We need a six-axis robot arm on its own pedestal, complete with a bolt-tightening tool. It's for companies that assemble battery packs: the packs are now too wide and heavy to work on by hand. They run their own lines and pay for every repair, so one worn part or one crash mustn't write off the arm. Plan on 3,000 a year.

It carries 165 kg at the tool flange, tool included, and reaches 2,655 mm from its turning axis to the wrist centre. With that load at full stretch, half a turn should take under 4 s. It should repeat within ±0.1 mm. It must turn at least 180° each way, and also reach back over its own head when there's no room to swing. The last joint turns 360° each way with power, data and 6 bar air still connected. The tool tightens to 50 N m, finds the bolts itself and can pick up other grippers. The flange is ISO 9409-1-125-6-M10. The arm's mounting face must be 490 mm above the floor, to match the line. Keep the footprint within 1.4 m square and everything under 1,800 kg. Riggers move the arm with forks 120 wide and 45 thick. The halls are dusty and get wiped down wet: IP54 for the body, IP67 from the elbow outward. If it overruns at full speed, only cheap parts may be lost. A motor or a complete wrist should be changed within one shift.

Aim for €30,000 to build, without the control cabinet, which is a separate job. We're a machine shop with a foundry nearby. We can cut and harden plain gears, but we can't grind their teeth.

## Design

## What 165 kg at 2,655 mm asks for

I choose 312 mm from the turning axis to the shoulder, a 1,075 mm lower arm, and a forearm 1,280 long whose axis lies 225 above the elbow. At 76° forward lean this reaches 312 + 1,075 sin 76° + √(1,280² + 225²) = 2,655 mm. The flange is another 215 mm out.

Group masses are estimates: lower arm 180 kg, forearm with its drives 180 kg, wrist 60 kg.

- **Elbow (J3):** the load gives 165 × 9.81 × 1.51 m = 2.45 kN m. Forearm and wrist bring it to about 3.7.
- **Shoulder (J2), full lean:** the load gives 165 × 9.81 × 2.56 m = 4.1 kN m. The arm's own weight brings it to about 8.7.
- **Turning axis (J1):** inertia at full stretch is about 2,500 kg m². Half a turn in 4 s needs 4π/4² = 0.79 rad/s², or 2.0 kN m.

## Layout: keep weight off the wrist

| Choice | Taken | Rejected, and why |
|---|---|---|
| Elbow drive | Motor and reducer at the elbow | A parallelogram driven from the shoulder locks when forearm and lower arm come into line. Reaching back overhead passes that point. |
| Shoulder support | Spring balancer | A counterweight 0.6 m behind the shoulder needs about 750 kg, which breaks the 1,800 kg limit. A gas cylinder needs its charge maintained. No support at all needs a reducer for 8.7 kN m. |
| Wrist motors | Behind the elbow, with three nested shafts | Three 11 kg motors at the wrist add 33 × 9.81 × 1.28 = 0.41 kN m. J3 has about 0.2 to spare. |
| Forearm metal | Aluminium | Its shell is about 8 litres of metal: 21 kg, or 56 kg in iron. The extra 35 kg, about 0.4 m out, takes 0.14 of the 0.2 kN m that J3 has to spare. |
| Other large castings | Ductile iron | Aluminium throughout costs more, and the balancer already carries the lower arm. |

## The balancer

A barrel swings in the turret behind the shoulder. Its rod pulls on a 240 mm crank on the lower arm and compresses three nested springs of 21, 17 and 14 mm wire. Together they give about 41 N/mm. Over the 213 mm stroke from upright to full lean, the force rises from 9.1 to 17.9 kN.

At full lean the lever is 0.24 m, so the springs take 17.9 × 0.24 = 4.3 kN m and leave J2 about 4.4. The estimated worst at any lean is 4.7.

## Six joints

Each joint turns on its bought cycloidal reducer's own main bearings. J5 has an extra ball bearing on its far side. Motor torque below is 30 or 12 N m times the ratio, without losses. J4 to J6 are sized for the load's centre 300 mm off the flange axis.

| Joint | Needed, kN m | Reducer rated | Motor gives |
|---|---|---|---|
| J1 | 2.0 | 3.1 | 4.4 |
| J2 | 4.7 | 4.9 | 5.8 |
| J3 | 3.7 | 3.9 | 5.1 |
| J4 | 0.60 | 1.2 | 1.4 |
| J5 | 0.60 | 1.0 | 1.4 |
| J6 | 0.49 | 0.6 | 0.98 |

The lower arm has strength in hand: 8.7 kN m puts less than 20 MPa into its box section, and even soft ductile iron endures about 110 at a notch.

## Gears we can't grind

Our own gears all sit before a reducer, which divides their error. J1's mesh has 0.1 mm of play at 125 mm radius. Behind a 35.6 reducer, that is 0.1/125/35.6 × 2,655 = 0.06 mm at full reach. Finish-hobbed, hardened and superfinished flanks should therefore do, and we save outside grinding. The six mitre gears in the wrist are bought, since we cut only plain gears.

The long shafts are tubes 52, 36 and 22 mm across with welded ends. They are held lengthwise at the elbow and slide on splines at the nose, so the aluminium forearm can grow with heat and the wrist can draw off.

## Overrunning at full speed

J1 travels ±185°, so a fixed stop would block it. A pin under the turret instead pushes a sliding dog 71 mm either way, and at ±187° the dog meets a steel tube. J1 carries about 6.5 kJ; the tube folds 60 mm at about 115 kN, which absorbs 6.9 kJ. A motor still driving at 30 N m adds 4.4 × 60/277 = 0.95 kJ, so the tube must be longer, and its trough too.

At J3, small steel cups fold 30 mm at about 60 kN for 1.2 kJ. Their 1.8 kJ falls short if the motor adds its 5.1 × 30/208 = 0.74; they need more length. At J2, a pin with a 45 mm neck bends against urethane buffers; its sum with the motor driving is still to do. These are small turned or sawn parts; the castings should survive.

## Cables, hoses and the tool

Cables rise through J1 in a tube with an 80 mm clear mouth. Below it they lie in loops, which open and close as the arm turns; with the rise to the turret's clamps, each run is 1,420 to 1,480 mm long. The arm's harness and the tool's conduit then run up the outside, where they can be replaced.

A bought swivel carries power, data and air across J6. The two hanging wrist loops end on a steel stay before it, so they follow only J4 and J5. The tool plate holds a 50 N m nutrunner, a 3D camera, a valve terminal and a tool changer rated for 200 kg. Two hoses lead from the terminal to the changer's air ports for grippers.

## Pieces and processes at 3,000 a year

This volume pays for patterns, core boxes and drilling jigs. Hollow links welded from plate would take too much labour; the pedestal is flat plate, so welding suits it.

| Pieces | Material | Process and what it asks |
|---|---|---|
| Pedestal | S235, 15 to 30 mm | Laser-cut and welded; the four seats are milled afterwards |
| Base, turret, lower arm, balancer barrel, wrist housings | Ductile iron | Sand cast and milled; draft, and 3 mm stock on faces |
| Forearm | A356 | Cored sand casting, 11 mm walls |
| Spur gears | 16MnCr5 | Hobbed, case hardened, bores ground |
| Long shafts | S355 tube, 42CrMo4 ends | Sawn, turned, welded; rear seats ground after welding |
| Springs | 54SiCr6 | Coiled, ends ground, peened, preset |
| Crush tubes and cups; J2 stop dog | S235; S355 | Turned or sawn |
| Motor covers and hood; cable and elbow guards | DC01 | Laser-cut and folded |
| Tool plate and case | 6061, acrylic window | Laser-cut or sawn, drilled |

Motors, reducers, ball bearings, seals, swivel and tool units are bought.

## Building and repairing it

The turret, J1 reducer and base are joined upside down, then set on the pedestal. The J2 drive and lower arm follow. The wrist is built on the bench; the nested shafts enter the forearm from behind. Forearm, wrist, balancer, tool and harnesses come last.

To change a wrist, free its loops, remove twelve M10 screws and draw it off its splines. A wrist motor comes out with its gear on, after the hood, two plugs and four M8 screws: the 55 mm pinion passes through the 60 mm seal. Its brake goes with it, so prop the joint first.

The balancer's M20 screw is also its jack. Slackened near upright, it sets the spring disc on a ledge in the barrel, and the rod can be unpinned without load.

## Check against the brief

| Target | Verdict |
|---|---|
| 165 kg at the flange | Not yet shown for a load centred at the flange's face: J2 holds 4.7 of 4.9 kN m, J3 3.7 of 3.9, on estimated masses still to be checked against the modelled ones. Missed as a continuous load when centred much farther out, as on the tool changer |
| 2,655 mm reach | Met |
| Half turn under 4 s | 3.2 s calculated at J1's rated torque; to be tested |
| ±0.1 mm | To be tested |
| 180° each way; back overhead | Met: ±185°; the wrist centre reaches 988 mm behind J1 with the lower arm upright |
| Last joint 360° each way, connected | Met, through the swivel: J6 travels ±360°, and the air passage is rated to 10 bar |
| 50 N m, finds bolts, takes grippers | 50 N m met by the nutrunner's rating; bolt finding to be tested. Grippers only partly met: the changer locks them on and has two air ports of their own for them, since its lock and release ports can't work a gripper, but no power line to them is fitted. The changer's spare contact block needs a lead from the valve terminal. All sixteen small rings of the swivel are in use, and the tool's 24 V takes 1.5 of its ring's 2 A. That leaves 0.5 A, or 12 W; grippers that need more take a swivel with more rings |
| ISO flange; 490 mm mounting face | Met: six M10 on 125 mm, 80 mm pilot; the pedestal is 490 mm high |
| 1.4 m square | Met: 1.22 m floor plate; the turret's fork pockets sweep 682 mm from J1, inside 700 |
| Under 1,800 kg | Not yet shown: the modelled pieces come to 1,810 kg with the balancer's springs as solid tubes of 111 kg. Their wire weighs about 37, so 1,810 − 111 + 37 = 1,736 kg. Cables, grease, the parts still missing from the model and the castings' tolerance must fit in the other 64 kg; to be added up, then weighed |
| Forks 120 × 45 | Met: pockets 164 × 76 mm clear beside the screw heads; with the arm on two of them at 2 g they see 220 MPa, so they must be S355 |
| IP54 and IP67 | IP54 missed at J1's cable tube, whose upper mouth is open: it needs a sealed cover on the turret, with glands for fifteen cables and an air hose, whose places and new way to the clamps have to be worked out. The forearm's junction box is rated IP67, as an IP65 one would fall short there. The motors from the elbow outward, swivel, valve terminal and nutrunner have no rating specified yet and must be ordered as IP67; the rest to be tested |
| Cheap crash parts | Missed at J1 and J3 if the motor still drives, until tube and cups are longer; not yet worked out for that case at J2; J1 to J3 then to be crash-tested; missed at J4 and J5, which have no crash stop. Each needs one with a cheap steel piece that crushes, sized for the joint's energy and light enough for J2 and J3; J4's must still allow its full travel. J6 can turn on through the swivel |
| Repair within one shift | To be tested. No worn part writes off the arm: drives, bearings, bushes and seals can all be renewed |
| €30,000 | Not costed: the bought units must be quoted before release; iron castings, unground gears and the welded pedestal serve it |

J2 and J3 are the tightest points. Every 100 mm that the load's centre moves ahead of the flange adds 0.16 kN m to both, and the swivel alone is 90 mm long. The tool changer's face is 263 mm ahead: with 55 kg of tool at 100 mm and 110 kg at that face, J2 needs 5.04 kN m and J3 4.04, both over their ratings. A centre 300 mm off the flange's axis adds up to 0.25. Full loads centred much beyond 100 mm ahead, or 300 mm off the axis, exceed both reducers' continuous ratings, though not their peaks of 12.25 and 9.75 kN m. Heavy, long grippers must be derated. Carrying them at full load takes larger reducers at J2 and J3, at more cost and weight, and their motors must be checked again. From about 400 mm ahead J5 needs a larger one too: 165 × 9.81 × (0.215 + 0.4) m = 1.0 kN m, its whole rating. How far from the flange will your heaviest gripper and its load be centred? And how much current do your grippers take at 24 V?

At the ends of J4's travel the wrist loops wrap tightly, so I treat them as wearing parts. Their reach and life there must be tested; if they fall short, they need more length.

The model doesn't yet have the cable tube's cover, the grippers' power lead, the longer crush parts at J1 and J3 or the crash stops at J4 and J5, and its release waits for all of them: until the cable tube is covered, water could reach the 400 V wiring. It also waits for the sum on J2's stop with the motor driving, and for your answers on the load, because larger reducers change the castings, and on the grippers' current.

design.py (build123d, millimetres) builds the pieces and their assembly, and ends with product, the parts list, where each made piece names the folder of its shop programs. Its other words: bodies: what moves as one, the first standing still; joins: how the copies of a body hold; joints: a tree, each at 0 in the pose drawn; stops: copies that meet at the end of a range; loops: pins that close a linkage; couples: gears, screws, belts and cables; springs: their two ends; order: each copy with the way it comes from, and how far; show: about six seconds of the product at work; stands: false if it is held, hung or bolted down; mounted: what a wall, door or bench holds; yearly: how many are made in a year; spec: the ratings, loads, sizes and flows of such a product; drives: what moves each axis; tools: tool points with their payload; harnesses: wires and cables with their ends, holds and runs, cut to length. Part 1 of 7:

FILE: design.py
"""Six-axis pedestal robot, 165 kg at 2655 mm, with spring balancer, dress pack and nutrunner tool.

Each link is drawn about its own joint: X forward, Y to the robot's left, Z up."""
import math
from collections import namedtuple
from functools import cache
from types import SimpleNamespace

from build123d import *


# ---------------------------------------------------------------- axes and pose
SHOULDER_X, SHOULDER_Z, ARM_LENGTH, ELBOW_RISE, FOREARM_LENGTH, FLANGE_X = 312, 670, 1075, 225, 1280, 215
POSE = {"J1": -22, "J2": 21.5, "J3": -10.7, "J4": -44, "J5": 41, "J6": 36}
TRAVEL = {"J1": (-185, 185), "J2": (-60, 76), "J3": (-87, 180), "J4": (-360, 360), "J5": (-125, 125), "J6": (-360, 360)}
SPEED = {"J1": 130, "J2": 115, "J3": 125, "J4": 180, "J5": 180, "J6": 260}
OVERRUN = 2  # degrees from each end of J1, J2 and J3 to its crash stop

# ---------------------------------------------------------------- shop standards
STOCK, DRAFT, LEAD_IN, EDGE = 3, 2, 0.8, 0.5  # machining stock, draft, chamfer of bores, chamfer of turned edges
TIGHT, SLIP, PILOT_PLAY, LIP = 0.012, 0.04, 0.12, 1  # on a diameter: press fit (m5), running fit, pilots and pins, grip of a seal's lip
BOND, BUSH_PLAY = 0.03, 0.06  # on a diameter: room for retaining compound round a bearing; a wrapped bush's bore once it is pressed in
SEAL_PRESS = 0.1  # a seal's rim over its seat
HUB_BORE = {15: 14.985, 35: 34.97, 50: 49.99}  # keyed hubs that go on warm; the 50 has a light fit, as it carries a bearing
PITCH = {4: 0.7, 5: 0.8, 6: 1, 8: 1.25, 10: 1.5, 12: 1.75, 16: 2, 20: 2.5, 24: 3}  # ISO 261 coarse
CLEARANCE = {4: 4.5, 5: 5.5, 6: 6.6, 8: 9, 10: 11, 12: 13.5, 16: 17.5, 20: 22, 24: 26}  # ISO 273 medium
HEAD = {4: (7, 3), 5: (8.5, 4), 6: (10, 5), 8: (13, 6), 10: (16, 8), 12: (18, 10), 16: (24, 14), 20: (30, 17)}  # ISO 4762: head, key
COUNTERBORE = {5: 10, 6: 11, 8: 14, 10: 18, 12: 20, 16: 26, 20: 40}
Key = namedtuple("Key", "width height length proud")  # DIN 6885
SMALL_KEY, TUBE_KEY = Key(5, 5, 16, 2), Key(8, 5, 16, 2)
KEY_ROOM = 0.3
DOWEL_D, DOWEL_LENGTH, DOWEL_ANGLE = 8, 20, 60
DIAMOND, DIAMOND_LAND = 7.98, 2  # beside a pilot or a round dowel the pin is relieved, and sets only the angle
O_RINGS = {410: 3, 330: 3, 300: 3, 275: 3, 205: 3, 196: 2, 170: 2, 148: 2, 130: 2, 114: 3, 100: 2, 60: 2, 56: 2, 50: 5}  # bore: cord
SQUEEZED, GASKET = 0.8, 1  # what is left of an O-ring's cord or a gasket's thickness; gasket sheet
GASKET_GAP = SQUEEZED * GASKET
NIPPLE_THREAD, NIPPLE_DEPTH, GREASE_WAY = 8, 6, 4  # DIN 71412
VENT = 4  # lets the air out from under a pressed pin

# ---------------------------------------------------------------- drives
Bolts = namedtuple("Bolts", "circle size length count step")
Reducer = namedtuple("Reducer", "d pilot spigot flange height carrier bore sun cranks spur case_bolts out_bolts ratio rated kg o_ring input_bearing", defaults=[None])
REDUCERS = {
    "J1": Reducer(490, 410, 28, 32, 105, 380, 124, 152, 248, 17, Bolts(452, 12, 40, 16, 22.5), Bolts(320, 16, 55, 4, 24), 35.6, 3100, 80, 275),
    "J2": Reducer(388, 330, 30, 34, 118, 304, 40, 56, 152, 19, Bolts(360, 12, 40, 16, 22.5), Bolts(264, 16, 70, 6, 13), 193, 4900, 62, 205),
    "J3": Reducer(348, 300, 26, 34, 118, 280, 40, 56, 144, 19, Bolts(324, 10, 50, 16, 22.5), Bolts(252, 12, 60, 6, 11), 171, 3900, 44, 205),
    "J4": Reducer(244, 196, 14, 24, 80, 184, 61, 62, 112, 12, Bolts(222, 8, 30, 12, 30), Bolts(164, 10, 35, 4, 30), 33, 1200, 16, 130, "6810"),
    "J5": Reducer(208, 170, 10, 18, 48, 158, 40, 38, 84, 9, Bolts(190, 8, 20, 12, 30), Bolts(112, 10, 30, 3, 22), 57, 1000, 10, 60, "6204"),
    "J6": Reducer(184, 148, 12, 18, 41, 138, 34, 22, 60, 9, Bolts(167, 8, 20, 8, 45), Bolts(100, 8, 20, 3, 19), 41, 600, 7, 60, "6203"),
}
STACK = (0.2, 0.3, 0.58, 0.68)  # shares of a reducer's length: rear bearing, discs, front bearing, output flange
PINS, THROW, DISC_GAP, NOSE_BACK, NUT_ROOM = 40, 1, 1, 7, 4
Motor = namedtuple("Motor", "square flange pilot circle screw length cap collar collar_length shaft shaft_length key end_screw socket kg")
MAIN_MOTOR = Motor(174, 18, 114.3, 200, 12, 270, 45, 40, 5, 35, 79, Key(10, 8, 60, 3), 10, 28, 26)
WRIST_MOTOR = Motor(130, 12, 110, 145, 8, 180, 38, 35, 32, 24, 57.5, Key(8, 7, 20, 3), 6, 21, 11)
SOCKET_PITCH, SOCKET_RISE, SOCKET_BLOCK, SOCKET_LENGTH, ENCODER_SOCKET = 36, 4, 32, 12, 15
J1_MODULE, J1_TEETH, J4_TEETH, J5_TEETH, WRIST_MODULE, SPUR_TEETH = 2.5, (24, 100), (20, 72), (20, 40), 2.5, 20
BACKLASH = 0.05
Mitre = namedtuple("Mitre", "module teeth face hub back")
LARGE_MITRE, SMALL_MITRE = Mitre(2.5, 28, 12, 50, 65), Mitre(2.5, 20, 12, 24, 31)  # 1460 MPa on the small ones' flanks at J6's peak torque
MITRE_FLANK = [(-1.5, 0.91), (-0.6, 0.84), (0, 0.73), (0.5, 0.56), (1, 0.32)]  # height and half width in modules; faceted and a little thin
MITRE_COLLAR = (42, 1)  # the back of a large mitre's hub bears on a bearing's inner ring alone
MITRE_NOSE, MITRE_ROOM, MITRE_BEARING = 14, 18, 34  # from the apex to a small mitre's hub, to the floor of the bore round it, and to its bearing
BEARINGS = {"6002": (15, 32, 9), "6202": (15, 35, 11), "6803": (17, 26, 5), "6203": (17, 40, 12), "6204": (20, 47, 14), "6907": (35, 55, 10), "6007": (35, 62, 14),
            "6810": (50, 65, 7), "6812": (60, 78, 10), "6013": (65, 100, 18), "6824": (120, 150, 16)}  # ISO 15
SHOULDER_6202 = 30  # the bore of the shoulder behind that bearing
RELIEF_6002 = (28, 1)  # in the floor behind that bearing, which meets its outer ring alone
NEEDLE_BEARING, THRUST_WASHER = (20, 26, 16), (15, 28, 2.75)  # ISO 3245 HK2016; LS1528
SHIMS = {"Rod shim pack": (15, 21, 3), "Input shim pack": (15, 21, 1), "Hub shim pack": (35, 45, 1), "Tube shim pack": (80, 100, 1)}  # DIN 988; they set the mitres' mesh
Circlip = namedtuple("Circlip", "seat groove slot thickness width")  # DIN 471 on a shaft, DIN 472 in a bore
CIRCLIPS = {"Cross shaft circlip": Circlip(35, 37, 1.6, 1.5, 3.4), "Wheel circlip": Circlip(62, 65, 2.15, 2, 5.5),
            "Quill circlip": Circlip(35, 33, 1.6, 1.5, 3.9), "Hub circlip": Circlip(65, 62, 2.65, 2.5, 6.3), "Dog rod circlip": Circlip(40, 37.5, 1.85, 1.75, 4.4)}
SEALS = {"Tube seal": (100, 125, 12), "Input seal": (60, 80, 10), "Nose seal": (65, 85, 10), "Cheek seal": (60, 80, 8),
         "Rod seal": (20, 26, 4), "Eye seal": (40, 47, 4), "Rod wiper": (45, 55, 7)}  # ISO 6194

# ---------------------------------------------------------------- pedestal
PEDESTAL_HEIGHT, PEDESTAL_PLATE, PEDESTAL_WALL = 490, 25, 15
FLOOR_PLATE, FLOOR_OPENING, ANCHOR_PITCH = 1220, (560, 500), 520  # opening
COLUMN_FRONT, COLUMN_REAR, COLUMN_WIDTH = 330, -410, 680
TOP_PLATE = [(345, -330), (345, 330), (320, 355), (-520, 355), (-520, -355), (320, -355)]
TOP_THICKNESS, FOOT_SEAT, FOOT_SEAT_PITCH, FOOT_SEAT_DEPTH = 30, 136, 510, 2  # the four seats are milled after welding

# ---------------------------------------------------------------- base and connector box
FOOT, FOOT_CORNER, FOOT_BOTTOM, FOOT_TOP, FOOT_SPOT = 650, 45, 6, 36, 2
FOOT_PAD = [(195, 250, 15), (250, 195, 15), (315, 195, 15), (315, 272, 15), (272, 315, 15), (195, 315, 15)]
FOOT_BOLTS = [(sx * x, sy * y) for sx in (1, -1) for sy in (1, -1) for x, y in ((282, 232), (232, 282))]
FOOT_WASHER, FOOT_DOWEL, FOOT_DOWELS = (21, 37, 3), (16, 40), [(236, 236), (-236, -236)]  # ISO 7089
FOOT_SLOT = 22  # the second dowel stands in a slot that points at the first, and sets only the angle
BASE_BELL = [(0, 30), (318, 30), (296, 120, 150), (268, 192, 40), (250, 203, 8), (248, 247, 5), (221, 247), (218, 244), (215, 201), (211, 197), (0, 197)]
BASE_HOLLOW = [(0, -40), (304, -40), (306, FOOT_BOTTOM), (304, 30), (283, 115), (271, 147), (254, 159), (0, 159)]
BASE_DECK, BASE_DUCT_X, BASE_DUCT, BASE_WINDOW, BASE_WINDOW_Z = 162, -345, (260, 215), (170, 104), 90
TRAY_D, TRAY_Z, TRAY_BOLTS, TRAY_LUG = 600, 14, Bolts(570, 6, 12, 4, 90), (56, 36, 20)  # closes the base and carries the loops round J1
BASE_NOSE = [(230, -60, 10), (322, -50, 20), (322, 50, 20), (230, 60, 10)]
BOX, BOX_LENGTH, BOX_Z, BOX_WALL, BOX_FLOOR = (380, 206), 180, 125, 6, 10
BOX_BOLTS, PANEL_BOLTS, PANEL = (214, 130), (352, 178), 6
POWER_SOCKET, SIGNAL_SOCKET, TOOL_SOCKET, BATTERY_BOX = (-60, -20), (0, -20), (-125, -20), (100, 0)  # on the panel
EARTH_STUDS = [(u - 25, 66) for u, _ in (POWER_SOCKET, TOOL_SOCKET)]  # one for each socket that carries mains
AIR_UNION, UNION_THREAD, UNION_REACH, AIR_LINE = (36, 66), 20, 16, (16, 12)  # the line is sized for the grippers that the changer takes up
HEAVY_SOCKET, HEAVY_BOLTS = (34, 81), (32, 103)  # EN 175301-801 bulkhead housing, size 16B
CELL, BATTERY_CASE = (34, 61), 78  # IEC R20 cells
EARTH_NUT = 5
CABLE_TUBE = dict(outside=[(136, 8), (100 - SLIP, 250)], inside=[(88, 258)])
CABLE_TUBE_BOLTS = Bolts(120, 6, 20, 4, 90)
TUBE_LINER = [(40, -6), (43, -30), (44 - BOND, -30), (44 - BOND, 0), (50, 0), (50, 10, 1.5), (40, 10, 8)]  # a bell mouth in each end of the tube
# J1 turns more than once round, so the turret's pin pushes a drag dog along a rod in a trough on the duct's roof
DRAG_X, DRAG_Z, DRAG_PLAY = -285, 210, 1
DRAG_DOG, DRAG_TOOTH, DOG_BUSH = (66, 60, 90), (24, 27), (40, 44, 20)  # width, length, height; thickness, height; ISO 3547
STOP_PIN_D, STOP_PIN_X, STOP_PIN_DEPTH, STOP_PIN_OUT, STOP_BOSS = 50, 277, 90, 54, 96
STOP_PIN = dict(outside=[(STOP_PIN_D + 4 * TIGHT, STOP_PIN_DEPTH + STOP_PIN_OUT)])
DRAG_TRAVEL = round(STOP_PIN_X * math.sin(math.radians(TRAVEL["J1"][1] + OVERRUN - 180)) + (STOP_PIN_D + DRAG_TOOTH[0]) / 2)
# At each end the dog meets the collar of a tube that folds 60 mm at about 115 kN; J1 carries 6.5 kJ at full load, reach and speed. Tube and rod are renewed after a crash.
CRUSH_LENGTH, CRUSH_COLLAR = 90, (58, 4)
CRUSH_TUBE = dict(outside=[CRUSH_COLLAR, (46, CRUSH_LENGTH - CRUSH_COLLAR[1])], inside=[(DOG_BUSH[0], CRUSH_LENGTH)])
TROUGH, TROUGH_FLOOR, TROUGH_TOP, TROUGH_WALL = (DRAG_DOG[0] + 2 * DRAG_PLAY, DRAG_DOG[1] + 2 * (DRAG_TRAVEL + CRUSH_LENGTH)), 176, 238, 20
DOG_ROD_END, TROUGH_DRAINS = 6, 320
DOG_ROD = dict(outside=[(DOG_BUSH[0] - SLIP, TROUGH[1] + 2 * (TROUGH_WALL + DOG_ROD_END))])

# ---------------------------------------------------------------- turret
TURRET_Z, TURRET_PARTING, DECK_Z, SEAL_BOSS_Z = 297, 338, 400, 410
TURRET_DISC = [(0, TURRET_Z - STOCK), (246, TURRET_Z - STOCK), (248, 325), (257, 331), (284, 325), (291, 317), (293, TURRET_Z - STOCK), (308, TURRET_Z - STOCK, 4), (310, TURRET_PARTING), (258, 352, 30), (226, DECK_Z, 20), (0, DECK_Z)]
TURRET_ROOM = [(0, 280), (203, 280), (201, 375), (194, 382), (96, 382), (92, 378), (90, 369), (72, 369), (71, 387), (58, 387), (58, 440), (0, 440)]
J1_MOTOR_Y, J1_MOTOR_Z, CENTRE_GEAR_Z, CENTRE_BEARING_Z = -J1_MODULE * sum(J1_TEETH) / 2, 442, 344, 372
CENTRE_SHOULDERS, CENTRE_FLOAT = (128, 138), 0.5  # behind the inner and outer rings of the J1 input's bearings; room over the upper one
JOINT_Y, J2_MOTOR_Y = 118, -60  # mounting face of the J2 and J3 reducers; of the J2 motor
TOWER_DRUM = [(0, J2_MOTOR_Y - STOCK), (128, J2_MOTOR_Y - STOCK), (132, -10, 40), (195, 58, 25), (195, JOINT_Y + STOCK), (0, JOINT_Y + STOCK)]
TOWER_ROOM = [(0, -90), (30, -90), (30, -32), (88, -30), (162, 62), (162, 150), (0, 150)]
TOWER_LEG = [(85, TURRET_PARTING), (325, TURRET_PARTING), (372, 470, 60), (440, 560), (150, 680), (112, 470, 80)]
TOWER_LEG_Y, TOWER_WINDOW, TOWER_WALL = (-6, 110), (56, 64), 20
TOWER_HOLLOW = [(126, 404, 8), (222, 404, 15), (236, 350, 10), (310, 350, 10), (354, 478), (420, 570), (170, 650), (132, 470)]
LEDGE_HOLLOW = [(198, 162, 3), (166, 296, 15), (72, 362, 8), (6, 344, 8), (6, 256, 8), (110, 232)]
BUFFER_RADIUS, BUFFER_ANGLES, BUFFER_Y, BUFFER = 245, (-18, 138), 88, (50, 20)
BUFFER_LUG = [(170, 0), (282, 0, 5), (282, -18, 8), (165, -72)]
PIVOT_X, PIVOT_Z, BALANCER_Y, CRADLE_GAP, CRADLE_WALL, PIVOT_FACE = -380, 700, 205, 318, 34, 196
CRADLE_HEAD = [(-404, 776, 54), (-450, 676, 54), (-385, 622, 40), (-322, 490, 40), (-335, TURRET_PARTING)]
OUTER_CRADLE = [(50, TURRET_PARTING), (54, 462, 20), (106, 486, 12), (84, 568, 12), (0, 565, 40), *CRADLE_HEAD]
INNER_CRADLE = [(-130, TURRET_PARTING), (-130, 450, 40), (-345, 754, 54), (-434, 754, 54), (-434, 660, 54), *CRADLE_HEAD[2:]]
REAR_WING = [(0, 150), (0, 385), (-330, 385), (-330, 0, 20), (-230, -130)]
LEDGE = [(225, 100), (182, 305, 30), (70, 385), (-10, 385), (-10, 100)]
RIGHT_WING = [(-150, -150), (-150, -322, 10), (258, -322, 10), (258, -60)]
WING, LEDGE_Z, LEDGE_BOSS, LEDGE_BOSS_AT = 26, 394, (58, 24), (153, 280)
TOWER_RIB, TOWER_RIB_AT = (14, 80, 7), (317, 445)
POCKET, POCKET_LENGTH, POCKET_WALL, POCKET_Z, POCKET_SLOT, POCKET_BOLTS = (200, 100), 120, 12, 405, (84, 42), (44, 28)  # 220 MPa with the arm on two of them at 2 g
POCKET_SEATS = [("+Y", -5, 401), ("+Y", -262, 401), ("-Y", 185, -330), ("-Y", -75, -330)]
RATING_PLATE, RATING_PLATE_AT, RATING_PLATE_SHELF = (88, 60), (-148, 530), 130
CRADLE_HOLES = [(-10, 480), (-46, 480)]

# ---------------------------------------------------------------- lower arm
ARM_INNER, ARM_PARTING, ARM_OUTER, HUB_FLOOR = 160, 236, 360, 278
SHOULDER_HUB, ELBOW_HUB = 196, 178
ARM_FRONT, ARM_REAR = [(182, 300), (178, 600), (177, 850)], [(-112, 820), (-94, 560), (-106, 290)]
ARM_INNER_LEVELS = [(ARM_INNER, 7, 7), (198, 2.5, 2.5), (ARM_PARTING, 0, 0)]  # y, drawn in all round, drawn in at the front
ARM_OUTER_LEVELS = [(ARM_PARTING, 0, 0), (298, 3.5, 18), (ARM_OUTER, 10, 62)]
ARM_ROOM = [(90, -156, 176), (205, -112, 172), (320, -87, 169), (560, -80, 166), (780, -91, 165), (890, -108, 165), (1000, -144, 163)]  # z, rear, front
ARM_WALL, ARM_WINDOWS, ARM_WINDOW = 11, (285, 800), 56
CRANK, CRANK_FACE, CRANK_WEB = 240, 350, 46
CRANK_LUG = [(-60, 290), (-60, -150), (-125, -140), (-310, -6, 49)]
# J2's stop: the dog's head meets the turret's buffers, and its neck bends 30 degrees to take the 3.8 kJ of a crash at full load and speed
DOG_ANGLE, DOG_Y, DOG_HEAD, DOG_NECK, DOG_DEPTH, DOG_ROOT = 68, 70, (72, 30), 45, 90, 110
STOP_DOG = dict(outside=[(DOG_NECK + 4 * TIGHT, DOG_DEPTH + ARM_INNER - DOG_Y - DOG_HEAD[1]), DOG_HEAD])
# J3's stop: the forearm's dog runs in a track in the arm's inner face and meets a steel cup at each end, which folds 30 mm at 60 kN; J3 carries 1.2 kJ
ELBOW_DOG_ANGLES, ELBOW_STOP_RADII, ELBOW_LUG, ELBOW_LUG_Y, ELBOW_TRACK_Y = (23, 36), (187, 241), 40, 145, 172
CUP_D, CUP_BORE, CUP_LENGTH, CUP_DEPTH, CUP_RADIUS, CUP_SCREW, CUP_SUNK = 25, 20, 75, 50, 208, 9, 9
CUP_CAP, ELBOW_BUFFER = dict(outside=[(CUP_BORE + 3 * TIGHT, 6), (CUP_D, 5)]), (CUP_D, 6)
CUP_REACH = CUP_LENGTH + CUP_CAP["outside"][1][1]
ELBOW_BUFFER_ANGLES = (ELBOW_DOG_ANGLES[0] + TRAVEL["J3"][0] - OVERRUN, ELBOW_DOG_ANGLES[1] + TRAVEL["J3"][1] + OVERRUN)
ELBOW_BOSS, SHOULDER_BOSS = [(0, 38), (18, 38, 8), (26, 24, 8), (103, 24, 6), (106, 0, 4)], [(0, 12), (103, 12, 5), (106, 0, 4)]  # on the hubs' floors
ARM_BOSS, ARM_BOSS_Z, ARM_SCREWS = (30, 5), 835, [(58, 182), (58, 227), (83, 205), (-56, 808), (-102, 868)]

# ---------------------------------------------------------------- balancer, about its pivot
BARREL_FRONT, BARREL_REAR, FRONT_PLATE, TRUNNION_FACE = 325, -158, 25, 155
BARREL = [(0, BARREL_REAR - STOCK), (62, BARREL_REAR - STOCK), (66, -154), (132, -148, 25), (149, -95, 60), (149, 185, 400), (186, 315), (186, 340), (0, 340)]
BARREL_LEDGE, SPRING_RECESS = -127, (272, 12)  # the ledge takes the disc, and with it the springs' force, while the disc's screw is slack
BARREL_ROOM = [(0, -230), (32, -230), (32, -140), (108, -137, 6), (114, BARREL_LEDGE, 3), (131, BARREL_LEDGE, 2), (138, -102, 30), (138, 400), (0, 400)]
BARREL_HEAD = [(88, -161, 36), (146.5, -78, 80), (149.5, 0), (146.5, 78, 80), (88, 161, 36)]  # half outline; the barrel flares into it
BARREL_BOLTS, FRONT_PLATE_CROWN, FRONT_PLATE_SPOT = (148, 274), 12, 2
BARREL_LID, BARREL_LID_BOLTS = (116, 6), Bolts(94, 6, 16, 4, 90)
ROD_D, ROD_LENGTH, EYE_D, EYE_WIDTH, EYE_SHANK = 45, 485, 84, 48, 76
# wire, outside, active coils, free length, hand; together 41 N/mm, 9.1 kN upright and 17.9 kN at full lean; solid only past the crushed J2 stop
# Silicon-chromium wire, shot peened and preset solid; from upright to full lean the corrected shear goes from 320 to 630 MPa in the outer spring, and to 660 in the others.
SPRINGS = {"Outer spring": (21, 266, 6.75, 660, "right"), "Middle spring": (17, 216, 8.5, 680, "left"), "Inner spring": (14, 174, 10, 640, "right")}
SPRING_STEP = 4  # at both ends each spring has a pilot, whose face is the next one's seat
SPRING_PILOTS = [(outside - 2 * wire - 2, SPRING_STEP) for wire, outside, *_ in SPRINGS.values()]
# The disc's screw is also the jack: with it slack the rod slides freely, up to 28 mm in the disc's hub, to be pinned or unpinned; drawn up, it lifts the disc off the ledge.
DISC_RIM, DISC_HUB, JACK_SCREW = 10, (70, 24), 70
SPRING_DISC = dict(outside=[(254, DISC_RIM), *SPRING_PILOTS, DISC_HUB], inside=[(22, DISC_RIM), (ROD_D + PILOT_PLAY, 3 * SPRING_STEP + DISC_HUB[1])])
GUIDE_SEAT, GUIDE_FLANGE = 65, 20
SPRING_SEAT = dict(outside=SPRING_PILOTS, inside=[(GUIDE_SEAT + 0.5, 3 * SPRING_STEP)])
ROD_GUIDE = dict(outside=[(GUIDE_SEAT - SLIP, 90), (104, GUIDE_FLANGE)], inside=[(ROD_D + 0.1, 103), SEALS["Rod wiper"][1:]])
GUIDE_BOLTS, PIN_BOLTS, GUIDE_NIPPLE, EYE_NIPPLE_ANGLE = Bolts(85, 6, 25, 4, 90), Bolts(70, 6, 16, 4, 90), 97, 140
PIVOT_BUSH, EYE_BUSH = (40, 44, 15), (40, 44, 40)  # ISO 3547
BARREL_FLOAT, EYE_FLOAT = 0.5, 1  # end play on each side
PIN_SEAT, PIN_HEAD = 50, (88, 10)
PIVOT_PIN = dict(outside=[(40 - SLIP, 15), (PIN_SEAT - BOND, PIVOT_FACE - TRUNNION_FACE - BARREL_FLOAT), PIN_HEAD])
CRANK_PIN = dict(outside=[(40 - SLIP, EYE_WIDTH + 2 * EYE_FLOAT), (PIN_SEAT - BOND, CRANK_FACE - BALANCER_Y - EYE_WIDTH / 2 - EYE_FLOAT), PIN_HEAD])
WASHERS = {"Keeper washer": (56, 10, 5), "Pinion washer": (42, 10, 5), "Wrist pinion washer": (30, 6, 3)}  # outside, screw, thickness

# ---------------------------------------------------------------- forearm, about J3
FOREARM_ROWS = [(0, 108, 349, -75, -124), (100, 108, 348, -55, -106), (200, 109, 347, -4, -52), (300, 110, 346, 62, 16), (400, 111, 345, 116, 70),
                (500, 112, 345, 148, 98), (600, 112, 345, 157, 104), (700, 112, 345, 158, 104), (800, 111, 345, 161, 105), (905, 109, 344, 172, 112)]  # x, half width, top, crease, belly
FOREARM_WALL, BELLY_FACET, NOSE_X = 11, 56, 935
NOSE = [(0, 880), (112, 880), (127, 896, 6), (127, NOSE_X + STOCK), (0, NOSE_X + STOCK)]
NOSE_ROOM = [(0, 840), (83, 840), (83, 923), (95, 923), (95, 1000), (0, 1000)]
BULKHEAD_SEAT, BULKHEAD_X = 172, 878  # closes the J4 reducer's grease chamber
BULKHEAD = dict(outside=[(BULKHEAD_SEAT - PILOT_PLAY, 16)], inside=[(72, 6), (SEALS["Nose seal"][1], 10)])
J3_MOTOR_Y = 10
ELBOW_DRUM = [(0, J3_MOTOR_Y - STOCK), (126, J3_MOTOR_Y - STOCK), (136, 68, 8), (182, 82, 6), (180, JOINT_Y + STOCK), (0, JOINT_Y + STOCK)]
DRUM_FACE, DRUM_FLAT = 364, [(-72, 155), (-72, 200), (-130, 200), (-130, 155)]  # the flat clears the motor plate
ELBOW_ROOM = [(0, -20), (30, -20), (30, 40), (114, 43, 8), (119, 93), (146, 93), (148, 150), (0, 150)]
MOTOR_BAY = [(200, -200), (-117, -200), (-117, 107, 16), (200, 107)]
ELBOW_RIB = ([(385, 196, 3), (135, 135, 8), (196, 10, 8)], [(215, 126, 3), (158, 122, 8), (178, 84, 8)])  # foot and crest
ELBOW_PAD = ([(330, 215, 20), (300, 318, 20), (70, 330, 20), (60, 180, 20), (160, 100, 20)], [(212, 205, 12), (208, 300, 12), (98, 300, 12), (98, 195, 12), (172, 125, 12)])
ELBOW_PAD_Y, ELBOW_RIB_Y, REST_PAD = 132, 142, (70, 30)
FOREARM_BOSSES = [(236, 128, 195, 34), (330, 92, 318, 40), (856, 100, 316, 46)]  # x, y, z and diameter of their faces
WRIST_MOTOR_X, MOTOR_PLATE, CHAMBER_FLOOR, CHAMBER_FRONT = -90, 15, -2, 25
J5_MOTOR_Y, J4_IDLER_RISE = WRIST_MODULE * sum(J5_TEETH) / 2, WRIST_MODULE * (J4_TEETH[1] + SPUR_TEETH) / 2
J4_MOTOR_RISE, J4_IDLER_X = J4_IDLER_RISE + WRIST_MODULE * (SPUR_TEETH + J4_TEETH[0]) / 2, -5
GEAR_CHAMBER = [(45, -109, 12), (76, -86, 12), (78, -64), (124, -52, 12), (124, 52, 20), (94, 90, 20), (94, 134, 12), (50, 146, 12), (44, 209, 40)]  # half outline about J4
MOTOR_FLANGE, MOTOR_FLANGE_WALL = [*GEAR_CHAMBER[:6], (94, 215, 20), (52, 259, 20)], 18
MOTOR_PLATE_HALF = [(45, -109, 12), (76, -86, 12), (78, -65), (141, -65, 5), (141, 10), (149, 18), (149, 66, 5), (112, 66, 5), (94, 90, 20), (94, 215, 20), (52, 259, 20)]
WHEEL_ROOM, PINION_ROOM = 96, 33
PLATE_BOLTS = [(s * y, z) for s in (1, -1) for y, z in ((57, -88), (84, 78), (82, 150), (76, 220))]
PLATE_DOWELS, FLANGE_SCREWS = [(66, 96), (-66, 96)], [(64, 198), (82, 198)]
PAD_Z, PAD, PAD_BOLTS, PADS = 353, (40, 76), 45, (155.5, 222.5, 282, 422.5, 592.5, 762.5)
PAD_THREAD, PAD_RIB = 20, (24, 110, 31)  # a rib under each pad keeps its holes blind and the forearm sealed: width, length, depth below the pad
HOOD = [(-150, -62), (-150, 166), (-56, 262), (56, 262), (150, 166), (150, -62)]
HOOD_LENGTH, HOOD_BOLTS, COVER_SHEET, MOTOR_COVER_SHEET = 236, (30, 56), 2, 3
HOOD_CLIP = (82, 130)  # the corner behind the lower arm clears the J3 stop
MOTOR_COVER, MOTOR_COVER_LENGTH, MOTOR_COVER_GAP = [(54, 96), (-104, 96), (-104, -96), (54, -96)], 322, 6
COVER_FRONT_BOLT, COVER_TOP_BOLTS = [(32, -205)], [(0, -150), (0, -250)]  # behind the motor's flange

# ---------------------------------------------------------------- gears and shafts
# teeth, from, to; then the turned blank as (diameter, length) steps
GEARS = {
    "J1 pinion": (J1_TEETH[0], 63.5, 91.5, dict(outside=[(52, 63.5), (65, 28)], inside=[(35, 74.5), (43, 17)])),
    "Centre gear": (J1_TEETH[1], 0, 24, dict(outside=[(255, 24), (125, 4)], inside=[(120 + 2 * TIGHT, 28)])),
    "Wrist pinion": (J5_TEETH[0], 0, 12, dict(outside=[(55, 12), (38, 14)], inside=[(24, 26)])),
    "J4 pinion": (J4_TEETH[0], 36, 50, dict(outside=[(42, 36), (55, 14)], inside=[(24, 26), (33, 24)])),
    "J4 wheel": (J4_TEETH[1], 0, 14, dict(outside=[(185, 14), (76, 18), (65 + TIGHT, 26)], inside=[(62 + BOND, 20), (HUB_BORE[50], 38)])),
    "J5 wheel": (J5_TEETH[1], 0, 12, dict(outside=[(105, 12), (44, 16)], inside=[(HUB_BORE[35], 28)])),
    "J6 wheel": (J5_TEETH[1], 17, 29, dict(outside=[(25, 17), (105, 12)], inside=[(HUB_BORE[15], 29)])),
    "Wrist spur": (SPUR_TEETH, 10, 26, dict(outside=[(24, 10), (55, 16)], inside=[(HUB_BORE[15], 26)])),
    "Wrist idler": (SPUR_TEETH, 0, 16, dict(outside=[(55, 16)], inside=[(NEEDLE_BEARING[1] - 2 * TIGHT, 16)])),
}
CENTRE_GEAR_BOLTS = Bolts(137, 6, 25, 6, 60)
J4_WHEEL_X, J5_WHEEL_X, J6_WHEEL_X = -22, -44, -75
J4_BEARING_X, J5_BEARING_X, BEARING_BOSS = 10, -16, (150, 20)
RETAINER, RETAINER_BOLTS = (92, 134, 5), Bolts(118, 6, 16, 4, 90)  # its screws are reached through the J4 wheel
# The long shafts are tubes with welded ends. Each is located at the elbow and slides on a spline at the nose, so the forearm
# can grow and the wrist draws off as a unit. The J6 rod whirls at 2900 rpm and turns at 1777 at most.
DRIVE_SHAFTS = {"J4 tube": (52, 46, 56, 845), "J5 tube": (36, 30, 18, 964), "J6 rod": (22, 17, -20, 925.5)}  # outside, bore, rear end, front end
Splining = namedtuple("Splining", "module teeth length bore")  # involute; bore of its sleeve
J4_SPLINE, J5_SPLINE, J6_SPLINE = Splining(1.5, 34, 28, 48.5), Splining(1, 32, 25, 30.5), Splining(0.8, 19, 20, 14.5)
HOB_ROOM, WELD_PLAY = 12, 0.3
# rear end along the forearm, blank
SHAFT_ENDS = {"J4 rear stub": (1, dict(outside=[(50 + TIGHT, 35), (56, 20), (46 - WELD_PLAY, 10)], inside=[(41, 65)])),
              "J4 front stub": (835, dict(outside=[(46 - WELD_PLAY, 10), (54, 60)], inside=[(41, 70)])),
              "J5 rear stub": (J5_WHEEL_X, dict(outside=[(35 + TIGHT, 42), (39, 20), (30 - WELD_PLAY, 10)], inside=[SEALS["Rod seal"][1:], (24, 68)])),
              "J5 sleeve": (956, dict(outside=[(42, 42)], inside=[(36 + WELD_PLAY, 8), (J5_SPLINE.bore, 34)])),
              "J6 rear stub": (-84, dict(outside=[(15 + TIGHT, 38), (20, 12), (22, 14), (17 - WELD_PLAY, 10)])),
              "J6 sleeve": (917.5, dict(outside=[(28, 48)], inside=[(22 + WELD_PLAY, 8), (J6_SPLINE.bore, 40)])),
              "J5 quill": (973, dict(outside=[(34, 37), (35 + TIGHT, 16), (38, 179), (35 + TIGHT, 30)], inside=[(26 + BOND, 6), (23, 256)])),
              "J6 spindle": (930, dict(outside=[(12, 4), (16.8, 32), (17 + TIGHT, 12.5), (20, 256.5), (15 + TIGHT, 32)]))}
# seat, key, the key's middle along the forearm
SHAFT_KEYS = {"J4 rear stub": (50, TUBE_KEY, 20), "J5 rear stub": (35, TUBE_KEY, -31), "J5 quill": (35, TUBE_KEY, 1225), "J6 rear stub": (15, SMALL_KEY, -56), "J6 spindle": (15, SMALL_KEY, 1257.5)}
SPINDLE_TAIL_X = 973.5  # its floating bearing
INPUT_STUBS = {"J5": (35, 23, TUBE_KEY), "J6": (15, 19, SMALL_KEY)}  # seat, length, key
CARTRIDGE = dict(outside=[(64, 149), (80 - SLIP, 40), (122, 10)], inside=[(55 + BOND, 10), (51, 178.9), (55 + BOND, 10.1)])
CARTRIDGE_BOLTS, CARTRIDGE_RECESS = Bolts(108, 6, 16, 6, 60), (124, 12)
CROSS_SHAFT = dict(outside=[(15 + TIGHT, 32), (20, 15), (15 + TIGHT, 38)])
CROSS_SHAFT_Y, CROSS_KEYS, CROSS_BEARINGS, SPUR_Y = 13, (22.5, 88), (MITRE_BEARING, 60), 71
IDLER_FLOAT, IDLER_HOLE = 0.25, (15, 11.5)
IDLER_PIN = dict(outside=[(15 + 3 * TIGHT, 14), (NEEDLE_BEARING[0], NEEDLE_BEARING[2] + IDLER_FLOAT), (30, 3)])
SEAL_SLEEVE = dict(outside=[(SEALS["Input seal"][0], 12)], inside=[(WRIST_MOTOR.collar + SLIP, 12)])  # larger than the pinion, which passes through the seal
SPUR_PITCH = WRIST_MODULE * SPUR_TEETH

# ---------------------------------------------------------------- wrist, about its centre
WRIST_REAR = NOSE_X + REDUCERS["J4"].height - FOREARM_LENGTH
WRIST_FLANGE, J5_Y, J6_X, TRUNNION_END, TRUNNION_LENGTH = 20, -87, 155, 76, 22
WRIST_SCREW_FACE, WRIST_SCREW_RING = WRIST_REAR + WRIST_FLANGE - 1, (146, 224)
WRIST_NECK = [(0, -311), (110, -311), (110, WRIST_SCREW_FACE + STOCK, 6), (70, WRIST_SCREW_FACE + STOCK, 3), (67, -205, 60), (50, -145, 60), (50, 0), (0, 0)]
WRIST_NECK_ROOM = [(0, -360), (104, -360), (104, -270), (37, -270), (37, -212), (53, -204, 4), (41, -152), (41, -32), (32, -24), (28, 0), (0, 0)]
KNUCKLE = [(0, J5_Y - STOCK), (104, J5_Y - STOCK), (104, -65, 4), (55, -57, 6), (55, 44, 10), (33, 52), (33, TRUNNION_END + STOCK), (0, TRUNNION_END + STOCK)]
KNUCKLE_ROOM = [(0, -130), (82, -130), (82, -78), (65, -78), (65, -69), (43, -69), (43, 31, 8), (0, 31)]
SPUR_ROOMS = {"J3": 244, "J5": 136, "J6": 102}  # milled round the reducers' spur wheels
CHEEK_Y, GEAR_CASE_Y, GEAR_CASE_FLOOR, GEAR_CASE_TOP, WRIST_COVER = -154, 56, 78, 99.5, 5
CHEEK = [(0, CHEEK_Y), (100, CHEEK_Y, 10), (104, -116, 3), (89, -116), (88, -137, 2), (0, -137)]
CHEEK_PAD, CHEEK_PILOT = [(51, -56), (51, -26), (45, -14), (45, 14), (51, 26), (51, 56), (10, 76), (-40, 66), (-74, 24), (-74, -24), (-40, -66), (10, -76)], 60
CHEEK_BRIDGE = [(85, -118), (109, -116, 6), (109, -45), (152, -45), (152, -84, 10), (126, -140, 25), (92, -152), (85, -152)]
TILT_CONE = [(0, 96), (28, 96), (68, 122), (92, 137, 3), (92, J6_X + STOCK), (0, J6_X + STOCK)]
TILT_BOSS = [(0, -30), (30, -30, 8), (30, 4), (35, 23), (35, GEAR_CASE_Y + STOCK), (0, GEAR_CASE_Y + STOCK)]
TILT_ROOM = [(0, 100), (23, 100), (24, 135), (48, 135), (48, 145), (71, 145), (71, 200), (0, 200)]
TILT_PAD = [(140, -55), (140, 55), (98, 55, 8), (82, 22), (82, -22), (98, -55, 8)]
GEAR_CASE = [(135, -55, 10), (135, 55, 10), (-62, 66, 60), (-62, -66, 60)]
GEAR_CASE_SPIGOT, GEAR_POCKET = 56, 58
GEAR_CASE_BOLTS = [(x, s * 44) for s in (1, -1) for x in (106, 125)]
WRIST_COVER_BOLTS = [(x, s * z) for s in (1, -1) for x, z in ((-33, 38), (40, 45), (88, 43), (127, 27))]  # the front pair lies under the stay
TOOL_FLANGE, FLANGE_RECESS, FLANGE_PILOT = dict(outside=[(160, 23)]), (80, 8), 4  # ISO 9409-1-125-6-M10
TOOL_BOLTS, FLANGE_CLOCK = Bolts(125, 10, 80, 6, 60), 30  # the carrier's screws lie between the tool's

# ---------------------------------------------------------------- swivel, about the flange's face
# It carries air, power and signals across J6, so the two wrist loops end on the tilt housing and have only J4 and J5 to follow.
SWIVEL_LENGTH, SWIVEL_D, SWIVEL_COLLAR, SWIVEL_RING, SWIVEL_SUNK = 90, 210, 30, (6, 58), 24  # the ring stands still, from and to
SWIVEL_BOLTS, SWIVEL_BLOCK, SWIVEL_ANGLES = Bolts(190, 10, 30, 6, 60), (26, 182, 72), (100, 122, 48, 72)  # the block's length, reach and width; the collar's sockets
STAY, STAY_Y = (8, 120), GEAR_CASE_TOP + GASKET_GAP + WRIST_COVER  # holds the ring still, and the ends of the loops near the J5 axis
STAY_BOLTS, STAY_END_BOLTS = [(x, s * z) for s in (1, -1) for x, z in ((-6, 48), (64, 45))], (18, 96)
STAY_FOLD, STAY_LEAN, STAY_HORN, HORN_CLIP = -68, 25, 116, (72, 14)  # its horn leans forward; the corners are clipped so that the loops slide past
STAY_CLAMPS, STAY_CLAMP_ANGLES = ((100, 30), (100, -34)), (18, 6)  # up the horn and across it

# ---------------------------------------------------------------- tool, about the swivel's face
TOOL_PLATE, TOOL_HEIGHT, TOOL_RIGHT, PILOT = 15, 216, -225, 7
CENTRING_RING = dict(outside=[(80 - BOND, PILOT), (80 + 3 * TIGHT, TOOL_PLATE), (80 - BOND, PILOT)], inside=[(60, TOOL_PLATE + 2 * PILOT)])  # centres the plate on the swivel, and the riser on the plate
CASE_START, CASE_LENGTH, CASE_DEPTH, RAIL, PANE, FRAME, END_CAP = 110, 460, 70, 15, 3, 6, 10
RAIL_BOLTS, WINDOWS, WINDOW_HEIGHT = (16, 242, 444), ((27, 226), (258, 430)), 162  # along the case
TERMINAL, TERMINAL_BOLTS, BUS_NODE, SLICE = (56, 436, 184), (330, 120), 130, 20  # the valves and the tool's I/O, behind the pane
TERMINAL_SOCKETS, BOTTOM_SOCKETS = (132, 108, 84, 60, 36), (36, 84, 60)  # along the case; at the bottom the camera's, then the grippers' air
RISER = dict(outside=[(170, 93)], inside=[(FLANGE_RECESS[0], 93)])
CHANGER_BOLTS, CHANGER_BODY, CHANGER_FACE, CHANGER_RING = Bolts(144, 10, 60, 6, 60), 85, 65, 91
CHANGER = [(0, -PILOT), (40 - SLIP / 2, -PILOT), (40 - SLIP / 2, 0), (CHANGER_BODY, 0), (CHANGER_BODY, 45), (104, 45), (104, CHANGER_FACE, 3), (61, CHANGER_FACE), (58, 91, 4), (44, 93), (42, 117, 3), (30, 117), (30, 99), (0, 99)]
CHANGER_PIN, LOCK_BALL = [(0, 45), (8, 45), (8, 108), (4, 122, 2), (0, 122)], 14
# on the changer's flats: angle, depth, width, pitch of its screws
MODULES, MODULE_LENGTH = {"Signal module": (0, 36, 88, 56), "Air module": (90, 38, 64, 44), "Power module": (180, 76, 64, 44), "Gripper module": (270, 38, 64, 44)}, 60
HOSE_GUARD, HOSE_GUARD_AT, HOSE_GUARD_BOLTS = (22, 212, 3), (CHANGER_BODY + 24, 58), [(0, -44), (0, -72)]
SPINDLE_X, SPINDLE_Y, HOLDER, HOLDER_Z, SPINDLE_BOLTS = 62, -179, (86, 84, 28), -108, 66
NUTRUNNER = [(0, -445), (5, -445), (5, -432), (12, -430), (12, -420), (7, -416), (7, -360), (19, -358), (19, -310), (22.98, -305), (22.98, 0), (41, 0), (41, 10), (25, 10), (25, 150, 5), (0, 150)]
CAMERA, CAMERA_Y, CAMERA_Z, CAMERA_STRAP = (24, 130, 84), -141, -240, (50, 190, 8)
CAMERA_FACE_SCREWS = [(s * u, v) for s in (1, -1) for u, v in ((52, 28), (52, -28), (18, 28), (18, -4))]

# ---------------------------------------------------------------- harness fittings
CLAMPS = {"Trunk clamp": (41, 34), "Sleeve clamp": (57, 36), "Loop clamp": (51, 34), "Conduit clamp": (39, 34), "Tall conduit clamp": (39, 100),
          "Branch clamp": (26, 24), "Motor clamp": (22, 24), "Lead clamp": (19, 24)}  # bore, height of the middle
CLAMP_WIDTH, CLAMP_WALL, CLAMP_STUD = 22, 6, (8, 8)
SLEEVE_X, SLEEVE_CLAMPS = 14, (440, 660, 880)
GUARD = [(-62, 1), (-38, 1), (-38, 73), (38, 73), (38, 1), (62, 1)]
GUARDS, GUARD_BOLTS = {"Cable guard": (420, 260), "Clamp guard": (858, 44)}, 102  # lower end on the arm, length
STRAP, STRAP_X, STRAP_CRANK = (8, 40), 92, 32
BRACKETS = {"Lower bracket": (166, 82, 184), "Upper bracket": (745, 84, 92)}  # place on the arm, height, reach
BRACKET_FOOT, POSTS = (166, 312), {"Conduit post": (PADS[1], 1, 150, 62), "Front post": (PADS[5], -1, 72, 92)}  # pad, side (the right one points back), height, reach
SLEEVE_TIE = (-76, ARM_OUTER + 50, BRACKET_FOOT[0])  # under the lower bracket, behind the shoulder's hub
JUNCTION_BOX, JUNCTION_X, JUNCTION_LID = (255, 150, 100), 442, 18
ELBOW_GUARD, ELBOW_GUARD_X, ELBOW_GUARD_WIDTH, ELBOW_GUARD_BOLTS = [(133, 215), (133, 318), (108, 338)], 102, 104, 70


# ================================================================ features
FEATURES = []  # what the piece under construction has had done to it; its machining follows this list
ACROSS = {"+X": (0, 1, 0), "-X": (0, -1, 0), "+Y": (-1, 0, 0), "-Y": (1, 0, 0), "+Z": (1, 0, 0), "-Z": (1, 0, 0)}
CENTRE = ((0, 0),)


def facing(way, x=0, y=0, z=0):
    """The work plane through a point that looks along an axis; on upright planes v is up."""
    return Plane((x, y, z), x_dir=ACROSS[way], z_dir=tuple(int(way[0] + "1") * (axis == way[1]) for axis in "XYZ"))


def note(kind, plane=Plane.XY, **sizes):
    FEATURES.append(SimpleNamespace(kind=kind, plane=plane, **sizes))


def finished(builder):
    piece = builder.part
    piece.features = FEATURES.copy()
    FEATURES.clear()
    return piece


def polar(radius, angle):
    return radius * math.cos(math.radians(angle)), radius * math.sin(math.radians(angle))


def circle_of(bolts):
    return [polar(bolts.circle / 2, (k + 0.5) * bolts.step) for k in range(bolts.count)]


def groups_of(bolts):
    """Three groups of screws, one over each pillar of a reducer's carrier."""
    return [polar(bolts.circle / 2, group + (k - (bolts.count - 1) / 2) * bolts.step) for group in (0, 120, 240) for k in range(bolts.count)]


def corners(width, height, *radius):
    return [(su * width / 2, sv * height / 2, *radius) for su, sv in ((1, 1), (-1, 1), (-1, -1), (1, -1))]


def pair(pitch, upright=False):
    return [(0, s * pitch / 2) if upright else (s * pitch / 2, 0) for s in (1, -1)]


def both_sides(half):
    return half + [(-u, *rest) for u, *rest in reversed(half)]


def outline(plane, points):
    """A closed sketch through points (u, v) or (u, v, corner radius); a number gives a circle."""
    with BuildSketch(plane) as sketch:
        if isinstance(points, (int, float)):
            Circle(points / 2)
        else:
            area = sum(a[0] * b[1] - b[0] * a[1] for a, b in zip(points, points[1:] + points[:1]))
            Polygon(*[p[:2] for p in (points if area > 0 else points[::-1])], align=None)
            for u, v, radius in (p for p in points if len(p) == 3):
                fillet(sketch.vertices().sort_by_distance((u, v, 0))[0], radius)
    return sketch.sketch


def pattern(solid, plane, spots, mode):
    with Locations(*[plane.location * Pos(u, v) for u, v in spots]):
        add(solid, mode=mode)


def pad(plane, points, height, draft=0, crown=0, rim=0, spots=CENTRE, mode=Mode.ADD):
    """An extrusion; crown rounds its far edges, rim those of both ends."""
    with BuildPart(mode=Mode.PRIVATE) as solid:
        extrude(outline(Plane.XY, points), height, taper=draft)
        if crown or rim:
            levels = solid.edges().group_by(Axis.Z)
            fillet(levels[-1] + levels[0] if rim else levels[-1], crown or rim)
    pattern(solid.part, plane, spots, mode)


def spun(plane, profile, spots=CENTRE, mode=Mode.ADD):
    """A profile (radius, height) revolved about the plane's normal."""
    with BuildPart(mode=Mode.PRIVATE) as solid:
        revolve(outline(Plane.XZ, profile), Axis.Z)
    pattern(solid.part, plane, spots, mode)


def ring(bore, outside, start, end):
    return [(bore / 2, start), (outside / 2, start), (outside / 2, end), (bore / 2, end)]


def stepped(steps, side):
    """The contour of (diameter, length) steps with its open edges chamfered; side is 1 outside, -1 in a bore."""
    points, z = [], 0
    for k, (d, length) in enumerate(steps):
        r = d / 2
        before, after = (not 0 <= j < len(steps) or side * (d - steps[j][0]) > 2 * EDGE for j in (k - 1, k + 1))
        points += [(r - side * EDGE, z), (r, z + EDGE)] if before else [(r, z)]
        z += length
        points += [(r, z - EDGE), (r - side * EDGE, z)] if after else [(r, z)]
    return points


def turned(outside, inside=()):
    contour = stepped(outside, 1)
    spun(Plane.XY, contour + (stepped(inside, -1)[::-1] if inside else [(0, contour[-1][1]), (0, 0)]))
    note("turned", outside=outside, inside=inside)


def plate(points, thickness):
    pad(Plane.XY, points, thickness)
    note("plate", points=points, thickness=thickness)

def window(points, thickness, spots=CENTRE):
    pad(Plane.XY, points, thickness, spots=spots, mode=Mode.SUBTRACT)
    note("window", points=points, spots=spots)


def folded(path, thickness, width):
    """Sheet whose middle follows a path in XY, from z = 0 to its width."""
    radius = 1.5 * thickness
    left, right = [], []
    for k, point in enumerate(path):
        before, after = ((Vector(path[j + 1]) - Vector(path[j])).normalized() for j in (max(k - 1, 0), min(k, len(path) - 2)))
        mitre = Vector(0, 0, 1).cross(before + after) * (thickness / 2 / (1 + before.dot(after)))
        turn = before.cross(after).Z
        for side, points in ((1, left), (-1, right)):
            corner = Vector(point) + mitre * side
            points.append((corner.X, corner.Y, radius + thickness * (turn * side < 0)) if abs(turn) > 0.01 else (corner.X, corner.Y))
    pad(Plane.XY, left + right[::-1], width)
    note("folded", path=path, thickness=thickness, width=width, radius=radius)


def faced(plane, points, hollow=0, spots=CENTRE):
    """Takes the stock off a face, within a diameter or an outline; hollow is the opening in its middle."""
    pad(plane, points, STOCK + 1, spots=spots, mode=Mode.SUBTRACT)
    note("faced", plane, points=points, hollow=hollow, spots=spots)


def bored(plane, d, depth, cored=0):
    """An H7 seat with a lead-in, opened from the diameter that is already there."""
    spun(plane, [(0, 0), (d / 2 + LEAD_IN, 0), (d / 2, -LEAD_IN), (d / 2, -depth), (0, -depth)], mode=Mode.SUBTRACT)
    note("bored", plane, d=d, depth=depth, cored=cored)


def bearing_seat(plane, number, depth=None, cored=0):
    _, outside, width = BEARINGS[number]
    bored(plane, outside + BOND, depth or width, cored)


def relieved(plane, d, depth, cored=0):
    pad(plane, d, -depth, mode=Mode.SUBTRACT)
    note("relieved", plane, d=d, depth=depth, cored=cored)


def gland(plane, o_ring, cored=0, on_pilot=True):
    """The shallow recess for an O-ring, which lies on a pilot or against the recess's wall; gives its floor."""
    cord = O_RINGS[o_ring]
    relieved(plane, o_ring + (2.7 if on_pilot else 2) * cord, SQUEEZED * cord, cored)
    return plane.offset(-SQUEEZED * cord)


def sealed_bore(plane, d, depth, cored):
    """An H7 seat with an O-ring in its mouth."""
    bored(gland(plane, int(d), cored), d, depth - SQUEEZED * O_RINGS[int(d)], cored)


def grooved(plane, d, floor, width):
    """A groove in a seat of diameter d, from the plane downward."""
    spun(plane, ring(*sorted((floor, d + math.copysign(1, d - floor))), -width, 0), mode=Mode.SUBTRACT)
    note("grooved", plane, d=d, floor=floor, depth=width)


def circlip_groove(plane, name):
    """Plane is the face that the circlip holds."""
    clip = CIRCLIPS[name]
    grooved(plane.offset(clip.slot), clip.seat, clip.groove, clip.slot)


def spigot(plane, d, depth, cleared):
    """A round seat with a lead-in, left standing in a cleared diameter."""
    spun(plane, [(d / 2 - LEAD_IN, 0), (cleared / 2, 0), (cleared / 2, -depth), (d / 2, -depth), (d / 2, -LEAD_IN)], mode=Mode.SUBTRACT)
    note("spigot", plane, d=d, depth=depth, cleared=cleared)


def slotted(plane, length, width, depth):
    with BuildSketch(plane) as slot:
        SlotOverall(length, width)
    extrude(slot.sketch, -depth, mode=Mode.SUBTRACT)
    note("slotted", plane, length=length, width=width, depth=depth)


def pocketed(plane, points, depth):
    """A milled pocket, or a step where its outline runs off the piece."""
    pad(plane, points, -depth, mode=Mode.SUBTRACT)
    note("pocketed", plane, points=points, depth=depth)


def shouldered(plane, bore, outside):
    """A ring round a neck, faced on the lathe."""
    spun(plane, ring(bore, outside, 0, STOCK + 1), mode=Mode.SUBTRACT)
    note("shouldered", plane, bore=bore, outside=outside)


def drilled(plane, spots, size, depth, sunk=0):
    """Clearance holes right through, with a counterbore or spot face of that depth."""
    r, seat = CLEARANCE[size] / 2, COUNTERBORE.get(size, 0) / 2
    spun(plane, [(0, 0), *([(seat, 0), (seat, -sunk), (r, -sunk)] if sunk else [(r, 0)]), (r, -depth), (0, -depth)], spots, Mode.SUBTRACT)
    note("drilled", plane, spots=spots, d=2 * r, depth=depth, sunk=sunk, seat=2 * seat)


def tapped(plane, spots, size, depth, through=False, passage=0):
    """Passage is the depth to which the tap drill goes on."""
    r, floor = (size - PITCH[size]) / 2, max(depth + 2 * PITCH[size], passage)
    end = [(0, -depth)] if through else [(r, -depth), (r, -floor), (0, -floor - 0.6 * r)]
    spun(plane, [(0, 0), (size / 2, 0), (size / 2, -depth), *end], spots, Mode.SUBTRACT)
    note("tapped", plane, spots=spots, size=size, depth=depth, through=through, floor=floor)


def reamed(plane, spots, d, depth):
    drill = d - (0.1 if d <= 13 else 0.5)
    step = [(drill / 2, -depth - 1)] * (d > 13)
    spun(plane, [(0, 0), (d / 2, 0), (d / 2, -depth - 1), *step, (0, -depth - 1 - 0.3 * drill)], spots, Mode.SUBTRACT)
    note("reamed", plane, spots=spots, d=d, depth=depth, drill=drill)


def keyway(d, key, start, end):
    reach = d / 2 + key.proud + KEY_ROOM
    pad(Plane.XY.offset(start), corners(reach, key.width), end - start, spots=[(reach / 2, 0)], mode=Mode.SUBTRACT)
    note("keyway", width=key.width, reach=reach, start=start, end=end)


def key_plane(radius, z):
    return Plane((radius, 0, z), x_dir=(0, 0, 1), z_dir=(1, 0, 0))


def keyseat(d, key, z):
    slotted(key_plane(d / 2 + TIGHT, z), key.length, key.width, key.height - key.proud + TIGHT)


def fitted_key(d, key, z):
    """The key that comes in a bought shaft."""
    with BuildSketch(key_plane(d / 2 + key.proud, z)) as slot:
        SlotOverall(key.length, key.width)
    extrude(slot.sketch, -key.height)


def flank(module, teeth):
    """A 20 degree involute from root to tip, as (radius, angle from the tooth's middle)."""
    pitch = module * teeth / 2
    base, root, tip = pitch * math.cos(math.radians(20)), pitch - 1.25 * module, pitch + module
    rolled = lambda r: math.tan(math.acos(base / r)) - math.acos(base / r)
    half = (math.pi * module / 2 - BACKLASH) / (2 * pitch) + rolled(pitch)
    start = max(base, root)
    points = [(r, math.degrees(half - rolled(r))) for r in (start + (tip - start) * share for share in (0, 0.15, 0.4, 0.7, 1))]
    return points, root
